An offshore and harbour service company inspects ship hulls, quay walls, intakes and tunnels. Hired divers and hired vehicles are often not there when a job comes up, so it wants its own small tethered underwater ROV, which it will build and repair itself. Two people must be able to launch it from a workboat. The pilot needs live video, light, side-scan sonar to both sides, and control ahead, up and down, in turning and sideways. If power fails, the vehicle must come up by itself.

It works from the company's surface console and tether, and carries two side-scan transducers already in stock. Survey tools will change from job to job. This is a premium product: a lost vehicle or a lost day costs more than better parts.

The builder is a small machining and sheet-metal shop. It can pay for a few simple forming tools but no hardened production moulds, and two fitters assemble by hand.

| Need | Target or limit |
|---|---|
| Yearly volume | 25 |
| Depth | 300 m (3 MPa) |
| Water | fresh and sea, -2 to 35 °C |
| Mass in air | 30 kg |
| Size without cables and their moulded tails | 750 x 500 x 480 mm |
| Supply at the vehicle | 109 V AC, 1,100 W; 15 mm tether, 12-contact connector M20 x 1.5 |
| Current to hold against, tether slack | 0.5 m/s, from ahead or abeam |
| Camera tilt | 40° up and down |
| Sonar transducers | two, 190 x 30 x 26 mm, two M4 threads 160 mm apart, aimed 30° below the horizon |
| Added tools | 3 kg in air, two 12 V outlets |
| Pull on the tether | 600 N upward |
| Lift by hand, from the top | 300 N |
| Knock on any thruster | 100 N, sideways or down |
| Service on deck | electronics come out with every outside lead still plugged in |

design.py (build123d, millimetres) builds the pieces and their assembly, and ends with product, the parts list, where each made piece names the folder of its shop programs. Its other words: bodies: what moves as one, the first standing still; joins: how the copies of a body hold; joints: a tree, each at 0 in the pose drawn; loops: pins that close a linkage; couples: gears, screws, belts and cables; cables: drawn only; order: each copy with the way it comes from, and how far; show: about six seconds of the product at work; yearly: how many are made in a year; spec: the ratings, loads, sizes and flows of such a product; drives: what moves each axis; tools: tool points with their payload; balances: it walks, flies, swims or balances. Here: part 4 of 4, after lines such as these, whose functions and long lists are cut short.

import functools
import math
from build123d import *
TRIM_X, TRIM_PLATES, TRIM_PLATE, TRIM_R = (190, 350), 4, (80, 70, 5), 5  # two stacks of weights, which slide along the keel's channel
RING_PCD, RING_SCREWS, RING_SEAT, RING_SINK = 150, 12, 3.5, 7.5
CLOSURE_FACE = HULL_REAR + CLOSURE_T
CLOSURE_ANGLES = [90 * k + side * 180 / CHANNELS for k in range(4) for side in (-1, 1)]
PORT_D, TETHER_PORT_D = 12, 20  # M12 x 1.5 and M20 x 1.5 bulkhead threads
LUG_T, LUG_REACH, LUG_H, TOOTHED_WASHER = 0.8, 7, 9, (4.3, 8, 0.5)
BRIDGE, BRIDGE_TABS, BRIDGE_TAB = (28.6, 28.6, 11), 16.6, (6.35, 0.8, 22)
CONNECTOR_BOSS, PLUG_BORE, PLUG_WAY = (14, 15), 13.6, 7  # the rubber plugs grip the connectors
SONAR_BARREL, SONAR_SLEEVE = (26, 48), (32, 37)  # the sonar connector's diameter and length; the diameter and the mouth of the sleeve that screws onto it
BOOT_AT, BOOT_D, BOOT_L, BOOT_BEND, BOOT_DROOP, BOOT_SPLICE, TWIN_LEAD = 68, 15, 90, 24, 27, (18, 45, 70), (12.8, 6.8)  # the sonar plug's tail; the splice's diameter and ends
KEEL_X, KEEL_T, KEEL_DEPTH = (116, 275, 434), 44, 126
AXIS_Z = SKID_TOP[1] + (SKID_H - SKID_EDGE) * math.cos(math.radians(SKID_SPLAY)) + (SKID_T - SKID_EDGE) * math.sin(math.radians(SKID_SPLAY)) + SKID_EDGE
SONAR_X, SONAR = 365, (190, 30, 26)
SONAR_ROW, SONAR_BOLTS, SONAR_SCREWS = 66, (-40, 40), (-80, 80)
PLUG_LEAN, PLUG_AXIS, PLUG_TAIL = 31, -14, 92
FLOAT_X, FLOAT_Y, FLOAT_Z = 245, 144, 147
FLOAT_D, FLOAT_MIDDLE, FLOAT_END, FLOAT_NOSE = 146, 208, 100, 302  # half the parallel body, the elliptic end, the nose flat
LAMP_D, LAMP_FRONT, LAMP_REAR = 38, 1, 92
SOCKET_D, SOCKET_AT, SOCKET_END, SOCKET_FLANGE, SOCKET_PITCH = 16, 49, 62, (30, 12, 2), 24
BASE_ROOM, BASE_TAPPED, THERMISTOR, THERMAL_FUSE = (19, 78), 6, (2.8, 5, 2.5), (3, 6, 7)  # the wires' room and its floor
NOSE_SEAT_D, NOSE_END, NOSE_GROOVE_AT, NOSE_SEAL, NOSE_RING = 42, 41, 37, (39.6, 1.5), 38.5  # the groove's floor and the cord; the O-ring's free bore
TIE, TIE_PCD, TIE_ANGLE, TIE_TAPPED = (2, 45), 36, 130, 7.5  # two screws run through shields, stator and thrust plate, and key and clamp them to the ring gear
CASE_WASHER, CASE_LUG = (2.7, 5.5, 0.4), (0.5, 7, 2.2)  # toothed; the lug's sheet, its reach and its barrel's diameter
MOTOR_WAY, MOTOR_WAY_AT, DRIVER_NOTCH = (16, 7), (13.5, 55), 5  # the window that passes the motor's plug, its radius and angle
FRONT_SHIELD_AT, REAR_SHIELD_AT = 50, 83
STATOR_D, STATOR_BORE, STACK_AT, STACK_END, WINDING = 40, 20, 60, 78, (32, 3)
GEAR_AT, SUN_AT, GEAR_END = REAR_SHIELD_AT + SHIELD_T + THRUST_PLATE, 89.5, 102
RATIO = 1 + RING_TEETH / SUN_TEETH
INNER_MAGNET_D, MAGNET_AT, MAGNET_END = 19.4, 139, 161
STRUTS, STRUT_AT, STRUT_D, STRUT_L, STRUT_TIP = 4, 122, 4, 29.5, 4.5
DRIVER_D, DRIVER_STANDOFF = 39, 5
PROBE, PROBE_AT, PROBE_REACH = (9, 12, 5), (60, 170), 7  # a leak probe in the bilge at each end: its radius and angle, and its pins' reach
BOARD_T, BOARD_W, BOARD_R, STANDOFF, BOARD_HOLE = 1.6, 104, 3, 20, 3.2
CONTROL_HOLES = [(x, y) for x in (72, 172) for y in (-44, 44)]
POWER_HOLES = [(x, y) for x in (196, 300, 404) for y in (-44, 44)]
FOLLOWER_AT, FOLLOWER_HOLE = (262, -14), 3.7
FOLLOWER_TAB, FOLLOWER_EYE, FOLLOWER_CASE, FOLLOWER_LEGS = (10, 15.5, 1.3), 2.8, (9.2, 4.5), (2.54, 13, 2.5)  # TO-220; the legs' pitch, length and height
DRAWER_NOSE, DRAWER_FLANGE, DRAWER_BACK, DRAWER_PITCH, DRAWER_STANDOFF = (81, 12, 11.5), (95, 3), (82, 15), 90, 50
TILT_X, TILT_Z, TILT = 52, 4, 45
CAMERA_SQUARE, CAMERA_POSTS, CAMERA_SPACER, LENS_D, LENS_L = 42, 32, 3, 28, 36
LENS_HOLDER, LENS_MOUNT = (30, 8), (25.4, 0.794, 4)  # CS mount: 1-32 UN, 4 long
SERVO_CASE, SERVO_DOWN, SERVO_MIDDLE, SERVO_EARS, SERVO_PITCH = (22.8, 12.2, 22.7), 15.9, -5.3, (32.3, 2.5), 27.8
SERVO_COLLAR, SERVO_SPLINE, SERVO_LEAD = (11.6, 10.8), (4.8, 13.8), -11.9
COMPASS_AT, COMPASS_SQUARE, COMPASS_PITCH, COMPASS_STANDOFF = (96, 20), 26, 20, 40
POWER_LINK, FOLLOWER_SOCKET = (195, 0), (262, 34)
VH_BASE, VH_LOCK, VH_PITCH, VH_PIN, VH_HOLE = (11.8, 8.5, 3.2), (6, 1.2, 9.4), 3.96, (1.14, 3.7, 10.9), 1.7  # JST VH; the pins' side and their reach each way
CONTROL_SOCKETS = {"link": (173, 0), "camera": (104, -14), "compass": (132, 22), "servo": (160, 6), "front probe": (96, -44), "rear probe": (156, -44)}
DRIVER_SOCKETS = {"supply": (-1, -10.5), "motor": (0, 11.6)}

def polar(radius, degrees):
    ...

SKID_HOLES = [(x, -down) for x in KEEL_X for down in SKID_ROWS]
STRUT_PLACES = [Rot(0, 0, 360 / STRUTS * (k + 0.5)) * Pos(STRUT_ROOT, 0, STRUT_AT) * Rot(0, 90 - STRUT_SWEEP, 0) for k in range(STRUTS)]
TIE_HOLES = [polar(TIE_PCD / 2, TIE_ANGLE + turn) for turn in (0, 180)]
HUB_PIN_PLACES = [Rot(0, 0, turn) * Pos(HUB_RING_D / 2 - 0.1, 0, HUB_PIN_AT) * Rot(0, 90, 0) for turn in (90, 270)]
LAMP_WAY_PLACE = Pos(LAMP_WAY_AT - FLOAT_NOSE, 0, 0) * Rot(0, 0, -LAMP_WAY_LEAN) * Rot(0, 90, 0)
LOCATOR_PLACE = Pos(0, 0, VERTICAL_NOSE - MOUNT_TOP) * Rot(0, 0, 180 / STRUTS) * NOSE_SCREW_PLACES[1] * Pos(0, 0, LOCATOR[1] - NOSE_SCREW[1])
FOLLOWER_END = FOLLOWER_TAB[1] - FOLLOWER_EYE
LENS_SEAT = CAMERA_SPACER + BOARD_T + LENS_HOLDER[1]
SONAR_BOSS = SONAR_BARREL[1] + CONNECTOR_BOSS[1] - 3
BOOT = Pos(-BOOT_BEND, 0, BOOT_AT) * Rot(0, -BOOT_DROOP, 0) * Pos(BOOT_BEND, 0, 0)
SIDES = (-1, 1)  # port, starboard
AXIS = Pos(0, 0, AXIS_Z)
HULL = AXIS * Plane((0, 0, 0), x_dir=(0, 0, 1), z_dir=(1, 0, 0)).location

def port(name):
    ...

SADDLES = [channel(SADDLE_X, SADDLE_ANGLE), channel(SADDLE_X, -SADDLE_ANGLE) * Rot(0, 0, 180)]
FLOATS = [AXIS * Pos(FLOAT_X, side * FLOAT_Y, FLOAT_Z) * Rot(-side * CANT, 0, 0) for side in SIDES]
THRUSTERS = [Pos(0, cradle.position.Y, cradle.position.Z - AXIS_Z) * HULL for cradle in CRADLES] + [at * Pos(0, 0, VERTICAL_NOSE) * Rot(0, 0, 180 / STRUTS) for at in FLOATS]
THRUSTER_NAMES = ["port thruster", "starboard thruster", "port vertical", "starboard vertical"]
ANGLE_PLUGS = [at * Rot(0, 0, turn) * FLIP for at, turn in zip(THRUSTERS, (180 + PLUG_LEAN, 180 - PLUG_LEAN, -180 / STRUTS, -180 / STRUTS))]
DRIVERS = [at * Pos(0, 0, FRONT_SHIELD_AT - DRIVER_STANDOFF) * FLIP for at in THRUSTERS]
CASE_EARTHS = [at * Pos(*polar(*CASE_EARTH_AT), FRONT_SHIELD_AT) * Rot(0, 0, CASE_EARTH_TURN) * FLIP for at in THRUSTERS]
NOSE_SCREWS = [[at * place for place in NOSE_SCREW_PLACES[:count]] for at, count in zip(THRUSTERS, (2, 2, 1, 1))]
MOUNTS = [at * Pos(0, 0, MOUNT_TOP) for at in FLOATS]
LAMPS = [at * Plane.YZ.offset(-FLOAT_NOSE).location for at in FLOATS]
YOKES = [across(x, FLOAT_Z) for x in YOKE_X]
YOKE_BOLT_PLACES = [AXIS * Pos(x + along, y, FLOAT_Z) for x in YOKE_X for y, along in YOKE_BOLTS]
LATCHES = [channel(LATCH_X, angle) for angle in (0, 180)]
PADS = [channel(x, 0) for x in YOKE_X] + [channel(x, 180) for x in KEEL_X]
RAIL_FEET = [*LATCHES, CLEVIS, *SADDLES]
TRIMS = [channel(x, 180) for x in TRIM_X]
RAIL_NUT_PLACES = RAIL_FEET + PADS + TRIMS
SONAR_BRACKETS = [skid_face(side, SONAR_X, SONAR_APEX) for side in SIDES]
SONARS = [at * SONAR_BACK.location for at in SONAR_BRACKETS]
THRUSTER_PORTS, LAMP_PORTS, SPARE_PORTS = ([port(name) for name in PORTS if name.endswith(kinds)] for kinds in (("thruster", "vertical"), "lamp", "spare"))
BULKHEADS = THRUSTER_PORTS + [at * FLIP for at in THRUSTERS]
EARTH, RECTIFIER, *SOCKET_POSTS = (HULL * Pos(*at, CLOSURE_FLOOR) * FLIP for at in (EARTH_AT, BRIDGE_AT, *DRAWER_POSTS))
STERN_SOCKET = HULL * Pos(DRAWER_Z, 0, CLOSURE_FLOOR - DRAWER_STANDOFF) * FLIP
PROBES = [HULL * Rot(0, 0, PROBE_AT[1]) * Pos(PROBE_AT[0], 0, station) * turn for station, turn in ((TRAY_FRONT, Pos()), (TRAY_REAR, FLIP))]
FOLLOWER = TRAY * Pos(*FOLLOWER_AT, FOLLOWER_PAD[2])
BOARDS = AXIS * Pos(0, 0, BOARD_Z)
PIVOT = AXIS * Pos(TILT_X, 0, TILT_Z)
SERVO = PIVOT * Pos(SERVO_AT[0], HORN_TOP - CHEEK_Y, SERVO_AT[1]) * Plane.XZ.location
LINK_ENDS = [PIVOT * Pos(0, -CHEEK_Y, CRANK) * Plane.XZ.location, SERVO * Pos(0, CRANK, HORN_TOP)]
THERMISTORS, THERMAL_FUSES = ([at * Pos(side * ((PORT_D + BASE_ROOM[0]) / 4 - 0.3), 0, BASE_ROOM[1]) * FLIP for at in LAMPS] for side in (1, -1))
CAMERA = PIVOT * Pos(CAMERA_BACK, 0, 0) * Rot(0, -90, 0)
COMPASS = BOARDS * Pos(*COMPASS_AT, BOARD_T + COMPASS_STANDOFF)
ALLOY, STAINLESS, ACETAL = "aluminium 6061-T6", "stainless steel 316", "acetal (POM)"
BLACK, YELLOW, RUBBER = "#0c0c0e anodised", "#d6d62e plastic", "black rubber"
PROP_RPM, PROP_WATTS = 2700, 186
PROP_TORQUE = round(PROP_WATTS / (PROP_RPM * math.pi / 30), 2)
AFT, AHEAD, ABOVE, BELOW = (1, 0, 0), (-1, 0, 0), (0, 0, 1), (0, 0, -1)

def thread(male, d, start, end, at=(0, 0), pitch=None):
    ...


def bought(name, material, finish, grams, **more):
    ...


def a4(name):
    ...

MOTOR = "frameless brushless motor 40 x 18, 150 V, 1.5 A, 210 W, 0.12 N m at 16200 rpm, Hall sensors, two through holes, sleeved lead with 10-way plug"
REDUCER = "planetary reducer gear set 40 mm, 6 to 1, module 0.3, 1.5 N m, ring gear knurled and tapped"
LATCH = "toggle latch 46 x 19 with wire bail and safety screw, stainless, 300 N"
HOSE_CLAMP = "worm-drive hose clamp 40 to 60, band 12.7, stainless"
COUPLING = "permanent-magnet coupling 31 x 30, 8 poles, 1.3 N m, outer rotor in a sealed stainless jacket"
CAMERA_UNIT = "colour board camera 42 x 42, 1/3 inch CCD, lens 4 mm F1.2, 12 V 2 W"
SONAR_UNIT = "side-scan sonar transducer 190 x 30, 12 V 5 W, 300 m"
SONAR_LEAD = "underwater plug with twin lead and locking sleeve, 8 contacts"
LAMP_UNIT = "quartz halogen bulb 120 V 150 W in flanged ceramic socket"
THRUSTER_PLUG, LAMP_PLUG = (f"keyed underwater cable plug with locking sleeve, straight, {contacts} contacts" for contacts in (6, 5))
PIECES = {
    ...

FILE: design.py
    "Sonar connector": bought("underwater bulkhead connector M12 x 1.5 with face seal, long barrel with M26 x 1.5 locking thread, 8 contacts, 300 V 5 A", "aluminium", BLACK, 70,
                              threads=[thread(True, PORT_D, 0, -10), thread(True, SONAR_BARREL[0], SONAR_BARREL[1], SONAR_SLEEVE[1] - 4, pitch=1.5)]),
    "Relief valve": bought("relief valve M12 x 1.5 with face seal, opens at 0.02 MPa or by a 6 mm key, 1000 m", STAINLESS, "stainless steel", 18, threads=[thread(True, PORT_D, 0, -10)]),
    "Tether connector": bought("underwater bulkhead connector M20 x 1.5 with face seal, 12 contacts, 600 V 15 A", STAINLESS, "stainless steel", 95, threads=[thread(True, TETHER_PORT_D, 0, -10)]),
    "Straight plug": bought(THRUSTER_PLUG, "rubber CR", RUBBER, 18), "Plug sleeve": bought(THRUSTER_PLUG, ACETAL, "black plastic", 5),
    "Lamp plug": bought(LAMP_PLUG, "rubber CR", RUBBER, 18), "Lamp plug sleeve": bought(LAMP_PLUG, ACETAL, "black plastic", 5),
    "Angle plug": bought("keyed underwater cable plug, right-angle, 6 contacts", "rubber CR", RUBBER, 40),
    "Blanking cap": bought("dummy plug for underwater connector", "rubber CR", RUBBER, 8),
    "Sonar plug": bought(SONAR_LEAD, "rubber CR", RUBBER, 30),
    "Locking sleeve": bought(SONAR_LEAD, ACETAL, "#b3121b plastic", 12, threads=[thread(False, SONAR_BARREL[0], SONAR_SLEEVE[1], SONAR_BARREL[1] + 3, pitch=1.5)]),
    "Lamp penetrator": bought("cable gland M12 x 1.5 with face seal, for 6 mm cable, 1000 m", STAINLESS, "stainless steel", 22, threads=[thread(True, PORT_D, 0, -10)]),
    "Depth sensor": bought("depth sensor 0 to 340 m, M12 x 1.5 with face seal, 12 V", STAINLESS, "stainless steel", 22, threads=[thread(True, PORT_D, 0, -10)]),
    "Latch base": bought(LATCH, STAINLESS, "stainless steel", 14), "Latch lever": bought(LATCH, STAINLESS, "stainless steel", 22),
    "Band clamp": bought(HOSE_CLAMP, STAINLESS, "stainless steel", 12, flexible=True), "Band worm": bought(HOSE_CLAMP, STAINLESS, "stainless steel", 12),
    "Sonar case": bought(SONAR_UNIT, "PVC", "#4b505c plastic", 230, threads=[thread(False, 4, 0, 8, (x, 0)) for x in SONAR_SCREWS]), "Sonar face": bought(SONAR_UNIT, "epoxy", "black plastic", 40),
    "Motor stator": bought(MOTOR, "laminated silicon steel and copper", "copper", 125), "Motor rotor": bought(MOTOR, "steel with neodymium magnets", "nickel", 34),
    "Sun gear": bought(REDUCER, "hardened steel", "steel", 1), "Planet carrier": bought(REDUCER, "hardened steel", "steel", 32),
    "Ring gear": bought(REDUCER, "hardened steel", "steel", 52, threads=[thread(False, TIE[0], GEAR_AT, GEAR_AT + TIE_TAPPED, at) for at in TIE_HOLES]),
    "Motor bearing inner": {"bought": "BEARING 695"}, "Motor bearing outer": {"bought": "BEARING 695"},
    "Shaft bearing inner": {"bought": "BEARING 688"}, "Shaft bearing outer": {"bought": "BEARING 688"},
    "Circlip": bought("shaft circlip DIN 471 8 x 0.8, groove 7.6 x 0.9", "spring steel", "blackened steel", 0.24, flexible=True),
    "Inner magnet": bought(COUPLING, "neodymium", "nickel", 36), "Outer magnet": bought(COUPLING, STAINLESS, "stainless steel", 74),
    "Hub bush": bought("flanged plain bush 8 x 10 x 7.5, flange 15, plastic", "filled pa6 with solid lubricant", "dark grey plastic", 0.45),
    "Lamp window": bought("quartz window 31 x 6.35", "glass", "clear", 10.5),
    "Lamp socket": bought(LAMP_UNIT, "ceramic", "white", 8), "Lamp bulb": bought(LAMP_UNIT, "glass", "clear", 4),
    "Camera board": bought(CAMERA_UNIT, "FR4", "green", 14, threads=[thread(False, 2.5, 0, CAMERA_SPACER + BOARD_T, tuple(at.position)[:2]) for at in GridLocations(CAMERA_POSTS, CAMERA_POSTS, 2, 2)]
                           + [thread(False, LENS_MOUNT[0], LENS_SEAT, LENS_SEAT - LENS_HOLDER[1], pitch=LENS_MOUNT[1])]),
    "Camera lens": bought(CAMERA_UNIT, "aluminium and glass", "black plastic", 38, threads=[thread(True, LENS_MOUNT[0], LENS_SEAT, LENS_SEAT - LENS_MOUNT[2], pitch=LENS_MOUNT[1])]),
    "Bridge rectifier": bought("bridge rectifier KBPC2504, 400 V 25 A, metal case, 6.35 tabs", "aluminium and epoxy", "aluminium", 26),
    "Bridge screw": a4("ISO4762 M5x20"),
    "Compass": bought("tilt-corrected digital compass module 26 x 26 with thermometer, 5 V", "FR4", "#b0202a plastic", 3),
}
for piece, entry in PIECES.items():
    if "bought" not in entry:
        entry["folder"] = piece.lower().replace(" ", "_")


def named(piece, unit=0, each=1):
    """The names of the copies that belong to one of several like units."""
    return [f"{piece}-{unit * each + k + 1}" for k in range(each)]


def one(piece, unit=0):
    return f"{piece}-{unit + 1}"


def way(place, local=(0, 0, 1)):
    return (place * Pos(*local)).position - place.position


def put(names, source, travel):
    return {"put": [names] if isinstance(names, str) else names, "from": source, "travel": travel}


def group(name, *steps):
    return {"group": name, "steps": list(steps)}


def first(name):
    return {"put": [name]}


def propeller_of(k):
    return one("Right propeller" if k % 2 else "Left propeller", k // 2)


def sealed(fitting, ring, source, travel=12):
    """A bulkhead fitting takes its O-ring, and is screwed in with it."""
    return group(f"{fitting} with seal", first(fitting), put(ring, -Vector(source), 14)), put(f"@{fitting} with seal", source, travel)


FITTINGS = [*named("Bulkhead connector", 0, len(BULKHEADS)), *named("Lamp connector", 0, len(LAMP_PORTS)), *named("Accessory connector", 0, len(SPARE_PORTS)),
            "Sonar connector-1", "Depth sensor-1", "Relief valve-1"]
STERN_FITTINGS = [k for k in range(len(FITTINGS)) if not len(THRUSTER_PORTS) <= k < len(BULKHEADS)]


def bulkhead(k, source):
    return sealed(FITTINGS[k], one("Port O-ring", k), source)


def thruster_steps(k):
    at, name = THRUSTERS[k], THRUSTER_NAMES[k]
    tail, nose, earlier = way(at), -way(at), len(sum(NOSE_SCREWS[:k], []))
    motor, shaft = ([list(rings) for rings in zip(named(f"{kind} bearing inner", k, 2), named(f"{kind} bearing outer", k, 2))] for kind in ("Motor", "Shaft"))
    return [
        group(f"{name} shaft", first(one("Coupling shaft", k)), put(one("Inner magnet", k), tail, 25), put(shaft[1], nose, 24),
              put(one("Bearing spacer", k), nose, 18), put(shaft[0], nose, 16), put(one("Circlip", k), nose, 10)),
        group(f"{name} rotor", first(one("Motor shaft", k)), put(one("Motor rotor", k), nose, 30), put(motor[0], nose, 8), put(motor[1], tail, 15),
              put(one("Rear shield", k), tail, 15), put(one("Sun gear", k), tail, 8)),
        group(f"{name} nose", first(one("Nose cap", k)), put(one("Nose O-ring", k), tail, 6), *bulkhead(len(THRUSTER_PORTS) + k, nose)),
        group(f"{name} hub", first(one("Propeller hub", k)), put(one("Hub bush", 2 * k), nose, 42), put(one("Hub bush", 2 * k + 1), tail, 8), put(one("Outer magnet", k), nose, 34),
              put(propeller_of(k), nose, 32), put(one("Hub ring", k), nose, 9), *[put(pin, way(at * place), 9) for pin, place in zip(named("Hub pin", k, 2), HUB_PIN_PLACES)]),
        group(f"{name} shield", first(one("Front shield", k)), put(one("Preload washer", k), tail, 6)),
        group(f"{name} can", first(one("Barrier", k)), put(one("Barrier O-ring", k), nose, 9)),
        group(name, first(one("Thruster housing", k)), put(f"@{name} shaft", tail, 32),
              put(one("Ring gear", k), nose, 78), put(one("Planet carrier", k), nose, 80), put(one("Thrust plate", k), nose, 66), put(f"@{name} rotor", nose, 72), put(one("Motor stator", k), nose, 58),
              put(f"@{name} shield", nose, 36), put(named("Tie screw", k, 2), nose, 72), *[put(one(f"Thruster earth {piece}", k), nose, 32) for piece in ("washer", "lug", "screw")],
              put(named("Driver standoff", k, 2), nose, 32), put(one("Driver pad", k), nose, 26), put(one("Driver board", k), nose, 22), put(named("Driver screw", k, 2), nose, 24),
              put(f"@{name} nose", nose, 18), *[put(one("Nose screw", earlier + n), way(place), 6) for n, place in enumerate(NOSE_SCREWS[k])],
              put(f"@{name} can", tail, 44), put(f"@{name} hub", tail, 64),
              put(one("Thrust washer", k), tail, 5), put(one("Stub washer", k), tail, 5), put(one("Stub screw", k), tail, 14), put(one("Duct", k), tail, 80),
              *[put(strut, way(at * place), 38) for strut, place in zip(named("Duct strut", k, STRUTS), STRUT_PLACES)]),
    ]


def float_steps(k):
    up, name = way(FLOATS[k]), THRUSTER_NAMES[k + 2]
    return [
        group(f"lamp front {k + 1}", first(one("Lamp housing", k)), put(one("Lamp window", k), AHEAD, 16), put(one("Lamp O-ring", k), AHEAD, 12), put(one("Lamp bezel", k), AHEAD, 9)),
        group(f"lamp {k + 1}", first(one("Lamp base", k)), put(one("Base O-ring", k), AHEAD, 14), *sealed(one("Lamp penetrator", k), one("Gland O-ring", k), AFT),
              put([one("Lamp thermistor", k), one("Thermal fuse", k)], AHEAD, 18),
              put([one("Lamp socket", k), one("Lamp bulb", k)], AHEAD, 10), put(named("Holder screw", k, 2), AHEAD, 8), put(f"@lamp front {k + 1}", AHEAD, 62)),
        group(f"{name} unit", first(f"@{name}"), put(one("Thruster mount", k), -up, 64), put(one("Locating screw", k), way(MOUNTS[k] * LOCATOR_PLACE), 12), put(one("Pinch screw", k), AFT, 24)),
        group(f"float {k + 1}", first(one("Float skin", k)), {"put": [one("Float core", k)], "in_place": "poured"}, put(one("Lamp bush", k), -up, 54),
              put(f"@lamp {k + 1}", AHEAD, 114), put(one("Lamp screw", k), -up, 58),
              put(named("Mount tube", k, 2), up, 120), put(f"@{name} unit", -up, 190), put(named("Mount washer", k, 2), up, 35), put(named("Mount screw", k, 2), up, 135)),
    ]


def skid_steps(k):
    out, face, up = way(SONAR_BRACKETS[k]), way(SONARS[k]), way(SADDLES[k], (0, 1, 0))
    return [
        group(f"sonar {k + 1}", first(one("Sonar bracket", k)), put(named("Sonar nut", k, 2), out, 3), put([one("Sonar case", k), one("Sonar face", k)], face, 20), put(named("Sonar screw", k, 2), -face, 11)),
        group(f"skid {k + 1}", first(("Port skid-1", "Starboard skid-1")[k]), put(f"@sonar {k + 1}", out, 20), put(named("Sonar bolt", k, 2), -out, 43)),
        group(f"saddle {k + 1}", first(one("Thruster arm", k)), put(one("Thruster cradle", k), up, 10), put(named("Cradle screw", k, 2), up, 13), put(named("Cradle nut", k, 2), -up, 7)),
    ]


def keel_steps(k):
    pad = len(YOKES) + k
    return [group(f"keel {k + 1}", first(one("Keel block", k)), put(named("Pad sleeve", pad, 2), ABOVE, 22)), put(f"@keel {k + 1}", BELOW, 20),
            put(named("Pad washer", pad, 2), BELOW, 10), put(named("Pad screw", pad, 2), BELOW, 32)]


BOLTS, BOARD_POSTS = len(YOKE_BOLT_PLACES), len(CONTROL_HOLES + POWER_HOLES)
OUTBOARD = [(0, side, 0) for side in SIDES]
PLUGS = [(one(plug, k), one(sleeve, k)) for plug, sleeve, ports in (("Straight plug", "Plug sleeve", THRUSTER_PORTS), ("Lamp plug", "Lamp plug sleeve", LAMP_PORTS)) for k in range(len(ports))]
RAIL_NUTS = sorted(range(len(RAIL_NUT_PLACES)), key=lambda k: -RAIL_NUT_PLACES[k].position.X)
ORDER = [
    *[step for k in range(4) for step in thruster_steps(k)],
    *[step for k in range(2) for step in float_steps(k) + skid_steps(k)],
    group("stern", first("Rear closure-1"), put("Hull O-ring-2", AHEAD, 14), put(named("Chassis dowel", 0, 2), AHEAD, 10),
          *sealed("Tether connector-1", "Tether O-ring-1", AFT), *[step for k in STERN_FITTINGS for step in bulkhead(k, AFT)], put("Anode-1", AFT, 5), put("Anode screw-1", AFT, 28),
          *[put(name, AHEAD, 34) for name in ("Earth washer-1", "Earth lug-1", "Earth screw-1", "Bridge rectifier-1", "Bridge screw-1")],
          put(named("Socket standoff", 0, 2), AHEAD, 20), put("Stern socket-1", AHEAD, 18), put(named("Socket screw", 0, 2), AHEAD, 22)),
    group("bow", first("Dome carrier-1"), put("Hull O-ring-1", AFT, 14), put("Dome O-ring-1", AHEAD, 10), put("Dome-1", AHEAD, 10), put("Dome ring-1", AHEAD, 50),
          put(named("Ring screw", 0, RING_SCREWS), AHEAD, 20), put(named("Keeper screw", 0, 2), AHEAD, 10), put(named("Jacking screw", 0, 2), AHEAD, 22)),
    group("camera", first("Camera cradle-1"), put(["Camera board-1", "Camera lens-1"], AHEAD, 10), put(named("Camera screw", 0, 4), AFT, 8)),
    group("camera head", first("@camera"), *[put(name, OUTBOARD[k], 20) for k in range(2) for name in (one("Slip washer", k), one("Camera post", k), one("Pivot screw", k))],
          *[put(one("Pivot nut", k), OUTBOARD[1 - k], 7) for k in range(2)]),
    group("tilt drive", first("Servo mount-1"), put(["Servo case-1", "Servo output-1"], ABOVE, 15), put(named("Servo screw", 0, 2), OUTBOARD[0], 20)),
    group("controller", first("Control board-1"), put("@camera head", ABOVE, 40), put("@tilt drive", ABOVE, 10), put(named("Compass standoff", 0, 2), ABOVE, 10), put(named("Foot screw", 0, 8), BELOW, 8),
          put("Tilt link-1", OUTBOARD[0], 5), put(named("Link screw", 0, 2), OUTBOARD[0], 8), put(named("Link nut", 0, 2), OUTBOARD[1], 4),
          put("Compass-1", ABOVE, 10), put(named("Compass screw", 0, 2), ABOVE, 8)),
    group("supply", first("Power board-1"), put(["Chassis plug-1", "Follower header-1"], ABOVE, 10), put(named("Plug screw", 0, 2), ABOVE, 22), put(named("Plug nut", 0, 2), BELOW, 8)),
    group("chassis", first("Chassis tray-1"), put("Guide ring-1", AHEAD, 10), put("Guide ring-2", AFT, 10), put(named("Tray screw", 0, 2), AFT, 12), put(named("Tray screw", 1, 2), AHEAD, 12),
          put(named("Chassis buffer", 0, 2), AHEAD, 8), *[put(one(piece, k), source, 14) for k, source in enumerate((AFT, AHEAD)) for piece in ("Leak probe", "Probe screw")],
          *[put(f"{piece}-1", ABOVE, 14) for piece in ("Follower pad", "Follower", "Follower bush", "Follower screw")], put("Follower nut-1", BELOW, 8),
          put(named("Board standoff", 0, BOARD_POSTS), ABOVE, 10), put(named("Standoff nut", 0, BOARD_POSTS), BELOW, 8),
          {"put": ["@controller"], "path": [[0, 0, 5], [60, 0, 0], [0, 0, 110]]}, put("@supply", ABOVE, 10),
          put(named("Board screw", 0, BOARD_POSTS), ABOVE, 8)),
    *[group(f"yoke {k + 1}", first(one("Lower yoke", k)), put(named("Pad sleeve", k, 2), BELOW, 22)) for k in range(2)],
    group("kit", first("@float 1"), put("@yoke 1", BELOW, 80), put("@yoke 2", BELOW, 80), put("@float 2", ABOVE, 90), put(named("Upper yoke", 0, 2), ABOVE, 80), put(named("Accessory screw", 0, 2), ABOVE, 14),
          put(named("Bolt washer", 0, BOLTS), ABOVE, 58), put(named("Yoke bolt", 0, BOLTS), ABOVE, 106), put(named("Nut washer", 0, BOLTS), BELOW, 58), put(named("Yoke nut", 0, BOLTS), BELOW, 58)),
    first("Hull-1"),
    *[put(one("Rail nut", k), AHEAD, RAIL_NUT_PLACES[k].position.X + 5) for k in RAIL_NUTS],
    put("@stern", AFT, 75), put(named("Bond washer", 0, len(CLOSURE_ANGLES)), AFT, 5), put(named("Closure screw", 0, len(CLOSURE_ANGLES)), AFT, 28),
    put("@chassis", AHEAD, 470), put("@bow", AHEAD, 50),
    *[step for k in range(2) for step in (put([one("Latch base", k), one("Latch lever", k)], AHEAD, 90), put(named("Rail screw", k, 2), way(LATCHES[k]), 26))],
    put("Tether clevis-1", ABOVE, 10), put(named("Rail screw", 2, 2), ABOVE, 45), put("Clevis sleeve-1", ABOVE, 16),
    put("Clevis washer-2", OUTBOARD[1], 5), put("Clevis bolt-1", OUTBOARD[1], 42), put("Clevis washer-1", OUTBOARD[0], 12), put("Clevis nut-1", OUTBOARD[0], 12),
    *[step for k in range(len(KEEL_X)) for step in keel_steps(k)],
    *[step for k in range(2) for step in (put(f"@skid {k + 1}", way(SONAR_BRACKETS[k]), 40), put(named("Skid screw", k, len(SKID_HOLES)), way(SONAR_BRACKETS[k]), 48),
                                          put(f"@saddle {k + 1}", way(SADDLES[k]), 20), put(named("Rail screw", k + 3, 2), way(SADDLES[k]), 14),
                                          put(f"@{THRUSTER_NAMES[k]}", way(SADDLES[k]), 60), {"put": named("Band clamp", k, 2), "in_place": "opened"}, put(named("Band worm", k, 2), way(SADDLES[k]), 10))],
    put("@kit", ABOVE, 60),
    *[step for k in range(2) for step in ({"put": named("Pad washer", k, 2), "path": [[0, 0, 5], [-50, 0, 0]]}, {"put": named("Pad screw", k, 2), "path": [[0, 0, 31], [-50, 0, 0]]})],
    *[put(one("Angle plug", k), way(at), 14) for k, at in enumerate(ANGLE_PLUGS)],
    *[put(list(pair), AFT, 14) for pair in PLUGS], put(named("Blanking cap", 0, 2), AFT, 14), put(["Sonar plug-1", "Locking sleeve-1"], AFT, 14),
    *[put(weight, BELOW, 10) for weight in named("Trim weight", 0, TRIM_PLATES * len(TRIMS))], put(named("Trim washer", 0, 4), BELOW, 5), put(named("Trim screw", 0, 4), BELOW, 32),
]

BODIES = {"frame": [], "camera": ["Camera cradle-1", "Camera board-1", "Camera lens-1", *named("Camera screw", 0, 4), *named("Pivot screw", 0, 2), *named("Pivot nut", 0, 2), *named("Slip washer", 0, 2),
                                  "Link screw-1", "Link nut-1"],
          "servo horn": ["Servo output-1", "Link screw-2", "Link nut-2"], "tilt link": ["Tilt link-1"]}
JOINTS = [{"name": "camera tilt", "type": "hinge", "on": "frame", "moves": "camera", "at": PIVOT.position, "axis": (0, 1, 0), "range": [-TILT, TILT]},
          {"name": "tilt link", "type": "hinge", "on": "camera", "moves": "tilt link", "at": LINK_ENDS[0].position, "axis": (0, 1, 0)},
          {"name": "servo horn", "type": "hinge", "on": "frame", "moves": "servo horn", "at": SERVO.position, "axis": (0, 1, 0)}]
LOOPS = [{"between": ["tilt link", "servo horn"], "at": LINK_ENDS[1].position, "axis": (0, 1, 0)}]
JOINS = [[one(piece, k), host, "press"] for piece, host in (("Chassis dowel", "Rear closure-1"), ("Chassis buffer", "Guide ring-1")) for k in range(2)]
JOINS += [[plug, FITTINGS[k], "press"] for plug, k in zip([plug for plug, _ in PLUGS] + named("Blanking cap", 0, 2) + ["Sonar plug-1"], STERN_FITTINGS)]
JOINS += [["Follower header-1", "Power board-1", "solder"]]
JOINS += [[sleeve, host, "press"] for k, host in enumerate(named("Lower yoke", 0, len(YOKES)) + named("Keel block", 0, len(KEEL_X))) for sleeve in named("Pad sleeve", k, 2)]

# Struts, tie and stub screws and the screws of rails and skids are set with threadlocker, which is not listed as a join
COUPLES, DRIVES = [], [{"joint": "camera tilt", "by": ["Servo case-1", "Servo output-1"], "rated": 0.06, "peak": 0.18, "speed": 600, "brake": False}]
for k in range(2):
    JOINS += [[one("Lamp thermistor", k), one("Lamp base", k), "glue"], [one("Thermal fuse", k), one("Lamp base", k), "glue"], [one("Float core", k), one("Float skin", k), "glue"],
              [one("Lamp bush", k), one("Float core", k), "glue"], [one("Thruster mount", k), one("Thruster housing", k + 2), "clamp"]]
    JOINS += [[tube, one("Float core", k), "glue"] for tube in named("Mount tube", k, 2)]
    JOINS += [[nut, one("Sonar bracket", k), "press"] for nut in named("Sonar nut", k, 2)]  # the sheet flows into each nut's undercut
    JOINS += [[band, one(held, k), "clamp"] for band in named("Band clamp", k, 2) for held in ("Thruster housing", "Thruster cradle")]
for k, (name, at) in enumerate(zip(THRUSTER_NAMES, THRUSTERS)):
    # The dry shaft and the wet hub are two rotors, which the magnets hold in step through the barrier's wall and let slip at 1.3 N m; here they are one body
    BODIES[f"{name} propeller"] = [*[one(piece, k) for piece in ("Propeller hub", "Hub ring", "Outer magnet", "Inner magnet", "Coupling shaft", "Bearing spacer", "Circlip", "Planet carrier")],
                                   propeller_of(k), *named("Hub pin", k, 2), *named("Hub bush", k, 2), *named("Shaft bearing inner", k, 2)]
    BODIES[f"{name} motor"] = [one("Motor shaft", k), one("Motor rotor", k), one("Sun gear", k), *named("Motor bearing inner", k, 2)]
    JOINTS += [{"name": f"{name} {part}", "type": "hinge", "on": "frame", "moves": f"{name} {part}", "at": (at * Pos(0, 0, station)).position, "axis": way(at)} for part, station in (("propeller", MAGNET_AT), ("motor", STACK_AT))]
    COUPLES.append({"follows": f"{name} motor", "drive": f"{name} propeller", "ratio": RATIO, "between": [one("Sun gear", k), one("Planet carrier", k)], "unit": True})
    DRIVES.append({"joint": f"{name} propeller", "by": [one("Motor stator", k), one("Motor rotor", k)], "rated": PROP_TORQUE, "peak": 0.9, "speed": 6 * PROP_RPM, "brake": False})
    JOINS += [[one(a, k), one(b, k), how] for a, b, how in (
        ("Motor rotor", "Motor shaft", "glue"), ("Sun gear", "Motor shaft", "glue"), ("Inner magnet", "Coupling shaft", "glue"), ("Circlip", "Coupling shaft", "snap"),
        ("Ring gear", "Thruster housing", "press"), ("Driver pad", "Front shield", "glue"))]
    JOINS += [[copy, one(host, k), "press"] for piece, host in (("Hub pin", "Outer magnet"), ("Hub bush", "Propeller hub"), ("Motor bearing inner", "Motor shaft"), ("Shaft bearing inner", "Coupling shaft")) for copy in named(piece, k, 2)]
    JOINS += [[ring, one("Thruster housing", k), "glue"] for ring in named("Shaft bearing outer", k, 2)]
    JOINS.append([named("Motor bearing outer", k, 2)[1], one("Rear shield", k), "press"])
    JOINS.append([one("Angle plug", k), FITTINGS[len(THRUSTER_PORTS) + k], "press"])


def end(place, local=(0, 0, 0), heading=(0, 0, 1), body="frame"):
    """A point of a cable with its direction, both given at a place."""
    return [body, (place * Pos(*local)).position, way(place, heading).normalized()]


def cable(d, *stations, finish=RUBBER):
    """Plain points are measured from the hull's axis and take their direction from their neighbours."""
    spots = [s[1] if isinstance(s, list) else Vector(*s) + Vector(0, 0, AXIS_Z) for s in stations]
    through = []
    for k, (station, spot) in enumerate(zip(stations, spots)):
        if not isinstance(station, list):
            before, after = spot - spots[k - 1], spots[k + 1] - spot
            station = ["frame", spot, (before / before.length**2 + after / after.length**2).normalized()]
        through.append(station)
    return {"d": d, "finish": finish, "through": through}


def on_side(side, *points):
    return [(x, side * y, z) for x, y, z in points]


def within(place, *points):
    return [tuple((AXIS.inverse() * place * Pos(*point)).position) for point in points]


def into_plug(name):
    return [end(port(name), (0, 0, height), BELOW) for height in (46, CONNECTOR_BOSS[1])]


def out_of_plug(place):
    return [end(place, (x, 0, -PLUG_AXIS), AFT) for x in (CONNECTOR_BOSS[0] / 2, PLUG_TAIL)]


def inboard(name):
    return end(port(name), (0, 0, -10), BELOW)


def socket(at, heading=BELOW):
    return end(BOARDS, (*at, BOARD_T + 1), heading)


def tether_core(*at):
    return end(HULL, (*at, CLOSURE_FACE - 10), BELOW)


def bridge_tab(up, side, heading):
    """The leads end in flag terminals."""
    return end(RECTIFIER, (up * BRIDGE_TABS / 2, side * BRIDGE_TABS / 2, BRIDGE_TAB[2] - 3), heading)


def stern_contact(y, up=0):
    return end(STERN_SOCKET, (up, y, -DRAWER_BACK[1]))


# Supply: the console (left out) has the isolating transformer, the breaker, the earth-fault monitor and the latching stop, which cuts the tether's power and so every drive.
# Tether, 91 m: two cores and two contacts for each pole (drawn as one, simplified), earth, signal ground, and pairs for data, video and sonar. Its 0.6 ohm limits the inrush.
# Earth: the tether's earth core has its own screw in the rear closure, and goes on by the stern socket to the tray; toothed washers bond the hull.
# A core of each thruster's lead goes from the connectors' shells to a screw of its own in the bare front shield; the tie screws and the pressed ring gear bond the housing.
# A core of each lamp's lead bonds its base to the connector's shell, and isn't drawn apart
# Bus: 120 V AC at the console, 109 V and 14 A rms at the vehicle -> bridge on the closure -> six contacts out and five back -> 20 A fuse, clamp and reservoir -> 150 V DC nominal, 7.5 A.
# It is not regulated: 139 V at the 1100 W to which the controller holds the sum of all loads, 168 V idle and 185 V on high mains.
# Reservoir, fuses, switches and bridges bear 250 V or more; the two converters bear 160 V, and a follower holds their input at 146 V.
# Thrusters: bus, 1.5 A each, by a DC fuse, by the thruster's lead to its driver board; motor lead to the stator and Hall sensors.
# With it go 12 V, 30 mA, from the bus side's 0.83 A converter by a 0.125 A fuse and a blocking diode each, and the command by 47 k with a clamp: a cut or wet lead stops its own thruster only.
# Lamps: bus pulsed to 120 V rms, 1.25 A each, by a DC fuse and a switch on the power board, which turns a lamp off when the thermistor in its base, read through a blocking diode, passes 70 C.
# Should that switch fail, a thermal fuse in the base, in series with the bulb, opens at 102 C.
# Low voltage, earthed, and isolated from the bus by its converter and two optocouplers: 12 V, 3.3 A -> camera 0.17 A, depth sensor, and by a resettable fuse each sonar transducer (0.75 A) and spare port (0.5 A);
# -> regulators on the control board -> 5 V, 0.2 A for controller, compass and both leak probes, and 5 V, 1 A for the tilt servo (0.8 A stalled).
# The sonar's pair, and the data pair to the spare ports, are joined at the stern socket. Each lead fans out to its contacts there
# There are no brakes, encoders or fans.
CABLES = []
for k, side in enumerate(SIDES):
    hand, at = ("port", "starboard")[k], FLOATS[k]
    CABLES += [
        cable(7, *out_of_plug(ANGLE_PLUGS[k]), *on_side(side, (-4, 96, -118), (11, 66, -124), (45, 36, -134), (116, 22, -137), (275, 22, -137), (420, 24, -136), (462, 38, -126),
              (484, 61, -112), (499, 92, -98), (520, 109, -80), (552, 102, -62), (585, 72, -52), (590, 44, -43)), *into_plug(f"{hand} thruster")),
        cable(7, *out_of_plug(ANGLE_PLUGS[k + 2]), *on_side(side, (363, 99, 44), (384, 102, 16), (411, 102, -14), (457, 98, -36), (528, 80, -44), (598, 62, -76), (648, 45, -120),
              (640, 30, -152), (598, 18, -152), (580, 14, -108), (598, 26, -58), (590, 41, -23)), *into_plug(f"{hand} vertical")),
        cable(6, end(LAMPS[k], (0, 0, LAMP_REAR - 10)), end(LAMPS[k], (0, 0, LAMP_REAR + 18)), end(at * LAMP_WAY_PLACE, (0, 0, 170)), end(at, (-40, -26, -18), (0.45, -0.25, -1)),
              end(at, (-16, -37, -70), (0.6, -0.2, -1)), *([(262, -133, 50), (300, -122, 33), (340, -116, 12)] if side < 0 else [(262, 66, 76), (305, 76, 56), (348, 94, 26)]),
              *on_side(side, (393, 113, -2), (450, 108, -16), (514, 100, -26), (566, 88, -18), (588, 64, 2)), *into_plug(f"{hand} lamp")),
        cable(6, *[end(port("sonar") * part, (0, -3.1 * side, height)) for part, heights in ((Pos(), (SONAR_BOSS, BOOT_AT)), (BOOT, (0, BOOT_L))) for height in heights],
              *([(690, -37, -21), (702, -50, -56), (694, -70, -107), (660, -90, -145), (594, -112, -162), (535, -124, -147), (495, -128, -127)] if side < 0 else
              [(698, -20, -22), (730, 0, -53), (742, 30, -97), (722, 62, -138), (660, 100, -165), (560, 124, -155), (500, 128, -128)]),
              end(SONARS[k], (-side * SONAR[0] / 2, 0, SONAR[2] / 2), (side, 0, 0))),
        cable(1, end(THERMISTORS[k], (0, 0, THERMISTOR[2])), *within(LAMPS[k], (4.3, 0, 72)), end(LAMPS[k], (1, 0, LAMP_REAR - 10)), finish="white plastic"),
        cable(1, end(THERMAL_FUSES[k], (0, 1.5, THERMAL_FUSE[2])), *within(LAMPS[k], (-4.2, -1.5, 67.5)), end(LAMPS[k], (-1, -1.5, 71.5)), end(LAMPS[k], (-1, -1.5, LAMP_REAR - 10)), finish="brown plastic"),
        cable(1, end(THERMAL_FUSES[k], (0, -1.5, THERMAL_FUSE[2])), end(LAMPS[k], (-5, 1.5, SOCKET_END), BELOW), finish="brown plastic"),
        cable(1, end(LAMPS[k], (3, 3, SOCKET_END)), end(LAMPS[k], (0, 2, LAMP_REAR - 10)), finish="blue plastic"),
        cable(3, inboard(f"{hand} thruster"), *on_side(side, (487, 28, -37), (478, 26, -26), (470, 24, -8)), stern_contact(side * 22), finish="grey plastic"),
        cable(3, inboard(f"{hand} vertical"), *on_side(side, (487, 44, -14), (472, 34, -5)), stern_contact(side * 30), finish="grey plastic"),
        cable(3, inboard(f"{hand} lamp"), *on_side(side, (487, 44, 14), (472, 38, 7)), stern_contact(side * 36, 2), finish="white plastic"),
        cable(3, inboard(("sonar", "upper spare")[k]), *on_side(side, (487, 28, 37), (478, 28, 27), (470, 28, 12)), stern_contact(side * 27, 4), finish="grey plastic"),
    ]
for at, driver, earth in zip(THRUSTERS, DRIVERS, CASE_EARTHS):
    # The coil of the supply lead and its earth core is long enough to be plugged in with the nose cap off
    coil = within(at, (3.5, -1, 16.5), (8, -7, 19), (2, -13, 20), (-8, -11.5, 20.5), (-13.5, -2, 21.5), (-10.5, 7.5, 24), (-3.5, 10.5, 28.5))
    supply, motor = ([end(driver, (*DRIVER_SOCKETS[name], BOARD_T + height), BELOW) for height in (9, 1)] for name in ("supply", "motor"))
    window = [end(at, (*polar(*MOTOR_WAY_AT), station), BELOW) for station in (STACK_AT - WINDING[1], FRONT_SHIELD_AT - DRIVER_STANDOFF - BOARD_T - 9)]
    CABLES += [cable(2.5, end(at, (0, 0, 10)), *coil, *supply, finish="grey plastic"), cable(4, *window, *within(at, (3.9, -0.3, 22.4)), *motor, finish="blue plastic")]
    core = within(at, (1, -3, 15), (1, -10, 16.5), (-8, -10.5, 17), (-13.5, -1, 18), (-9, 10, 20), (0, 13.8, 23), (7.5, 14, 29))
    notch = [end(at, (*polar(MOTOR_WAY_AT[0] + 3, MOTOR_WAY_AT[1]), station)) for station in (NOSE_END - 4, FRONT_SHIELD_AT - DRIVER_STANDOFF - 1)]
    CABLES.append(cable(1.4, end(at, (0, -1.8, 10)), *core, *notch, *within(at, (14, 11.5, 48.4), (18.6, 5, 48.6)), end(earth, (CASE_LUG[1], 0, CASE_WASHER[2] + CASE_LUG[2] / 2), AHEAD), finish="#9acd32 plastic"))
CABLES += [
    cable(2.5, tether_core(1.5, 2.4), (484, -3, 2), (475, -7, 7), bridge_tab(-1, -1, AFT), finish="brown plastic"),
    cable(2.5, tether_core(1.5, -2.4), (484, 4, 2), (475, 16, 9), (472, 21, 24), bridge_tab(1, 1, OUTBOARD[0]), finish="blue plastic"),
    cable(2.5, tether_core(-3.6, 0), (484, 0, -3.6), (473, 0, -14), end(EARTH, (LUG_REACH, 0, LUG_H), BELOW), finish="#9acd32 plastic"),  # earth
    cable(2.5, end(EARTH, (LUG_REACH, 0, LUG_H)), (469, 5, -15), stern_contact(8, -4), finish="#9acd32 plastic"),
    cable(2.5, bridge_tab(-1, 1, AHEAD), stern_contact(8, 3), finish="red plastic"),
    cable(2.5, bridge_tab(1, -1, OUTBOARD[0]), (471, -20, 24), (467, -16, 9), stern_contact(-11, 2), finish="black plastic"),
    cable(3, tether_core(-0.5, 0), stern_contact(0), finish="blue plastic"),
    cable(2, inboard("depth"), (486, 2, 48), (474, 14, 44), (467, 21, 28), (465, 17, 11), stern_contact(15, 3), finish="grey plastic"),
    cable(2, inboard("lower spare"), (487, -3, -46), (482, -10, -36), (476, -13, -22), (468, -12, -8), stern_contact(-11, -4), finish="grey plastic"),
    cable(1.5, end(PROBES[0], (0, -PROBE[1] / 2, PROBE[2] / 2), OUTBOARD[0]), (55, -36, -47), (56, -50, -28), (57, -56, -10), (68, -55, 8), (88, -46, 12), socket(CONTROL_SOCKETS["front probe"]), finish="white plastic"),
    cable(1.5, end(PROBES[1], (0, PROBE[1] / 2, PROBE[2] / 2), OUTBOARD[1]), (468, -36, -47), (467, -50, -28), (464, -56, -10), (448, -58, 0), (400, -59, 0), (200, -58, 2), (168, -49, 12),
          socket(CONTROL_SOCKETS["rear probe"]), finish="white plastic"),
    cable(3, end(FOLLOWER, (0, FOLLOWER_END + FOLLOWER_LEGS[1], FOLLOWER_LEGS[2]), OUTBOARD[1]),
          *within(BOARDS, *[(FOLLOWER_AT[0], *at) for at in ((34, -12), (53, -4), (62, 11), (59, 26), (47, 33), (36, 25))]), end(BOARDS, (*FOLLOWER_SOCKET, BOARD_T + VH_PIN[2]), BELOW), finish="grey plastic"),
    cable(1, socket(POWER_LINK, ABOVE), (184, 0, 14), socket(CONTROL_SOCKETS["link"]), finish="grey plastic"),
    cable(1.1, end(SERVO, (SERVO_MIDDLE + SERVO_CASE[0] / 2, 0, SERVO_LEAD), AFT), (155, 5, 10), socket(CONTROL_SOCKETS["servo"]), finish="red plastic"),
    cable(2, end(COMPASS, (COMPASS_SQUARE / 2, 0, BOARD_T + 2), AFT), (127, 21, 26), socket(CONTROL_SOCKETS["compass"]), finish="white plastic"),
    cable(2, end(CAMERA, (0, 0, 0.5), BELOW, "camera"), end(PIVOT, (-4, 0, 0), AFT, "camera"), (74, -5, 18), (95, -12, 16), socket(CONTROL_SOCKETS["camera"]), finish="white plastic"),
]


def spin(port_turns, starboard_turns, vertical_turns):
    return {f"{name} propeller": 360 * turns for name, turns in zip(THRUSTER_NAMES, (port_turns, -starboard_turns, vertical_turns, -vertical_turns))}


product = {
    "name": "Twin-float inspection ROV",
    "yearly": 25,
    "pieces": PIECES,
    "bodies": BODIES,
    "joins": JOINS,
    "joints": JOINTS,
    "loops": LOOPS,
    "couples": COUPLES,
    "drives": DRIVES,
    "cables": CABLES,
    "order": ORDER,
    "balances": True,
    # With its weights it floats level, a little light in fresh water; sea water takes two or three plates more a stack, on longer screws. A gripper or other tool is screwed to a stack's rail nut, in place of as many plates as it weighs in water
    "tools": [{"on": one("Rail nut", len(RAIL_FEET + PADS)), "at": TRIMS[0].position, "payload_kg": 3}],
    "show": [
        {"light": True, "move": spin(0, 0, 2), "seconds": 1.5},
        {"move": {**spin(3, 3, 3), "camera tilt": -TILT}, "seconds": 2},
        {"move": {**spin(5, 1, 3), "camera tilt": TILT}, "seconds": 1.5},
        {"move": {**spin(6, 2, 0), "camera tilt": 0}, "seconds": 1.5},
    ],
    "spec": {"grams": 30000, "size": [None, 2 * (FLOAT_Y + FLOAT_D / 2), None], "volts": 109, "watts": 1100, "ip": 68,
             "loads": [{"on": "Tether clevis-1", "newtons": 600, "way": [0, 0, 1]}, {"on": "Upper yoke-1", "newtons": 300, "way": [0, 0, 1]},
                       {"on": "Duct-1", "newtons": 100, "way": [0, 1, 0]}, {"on": "Thruster housing-1", "newtons": 100, "way": [0, 0, -1]}]},
}
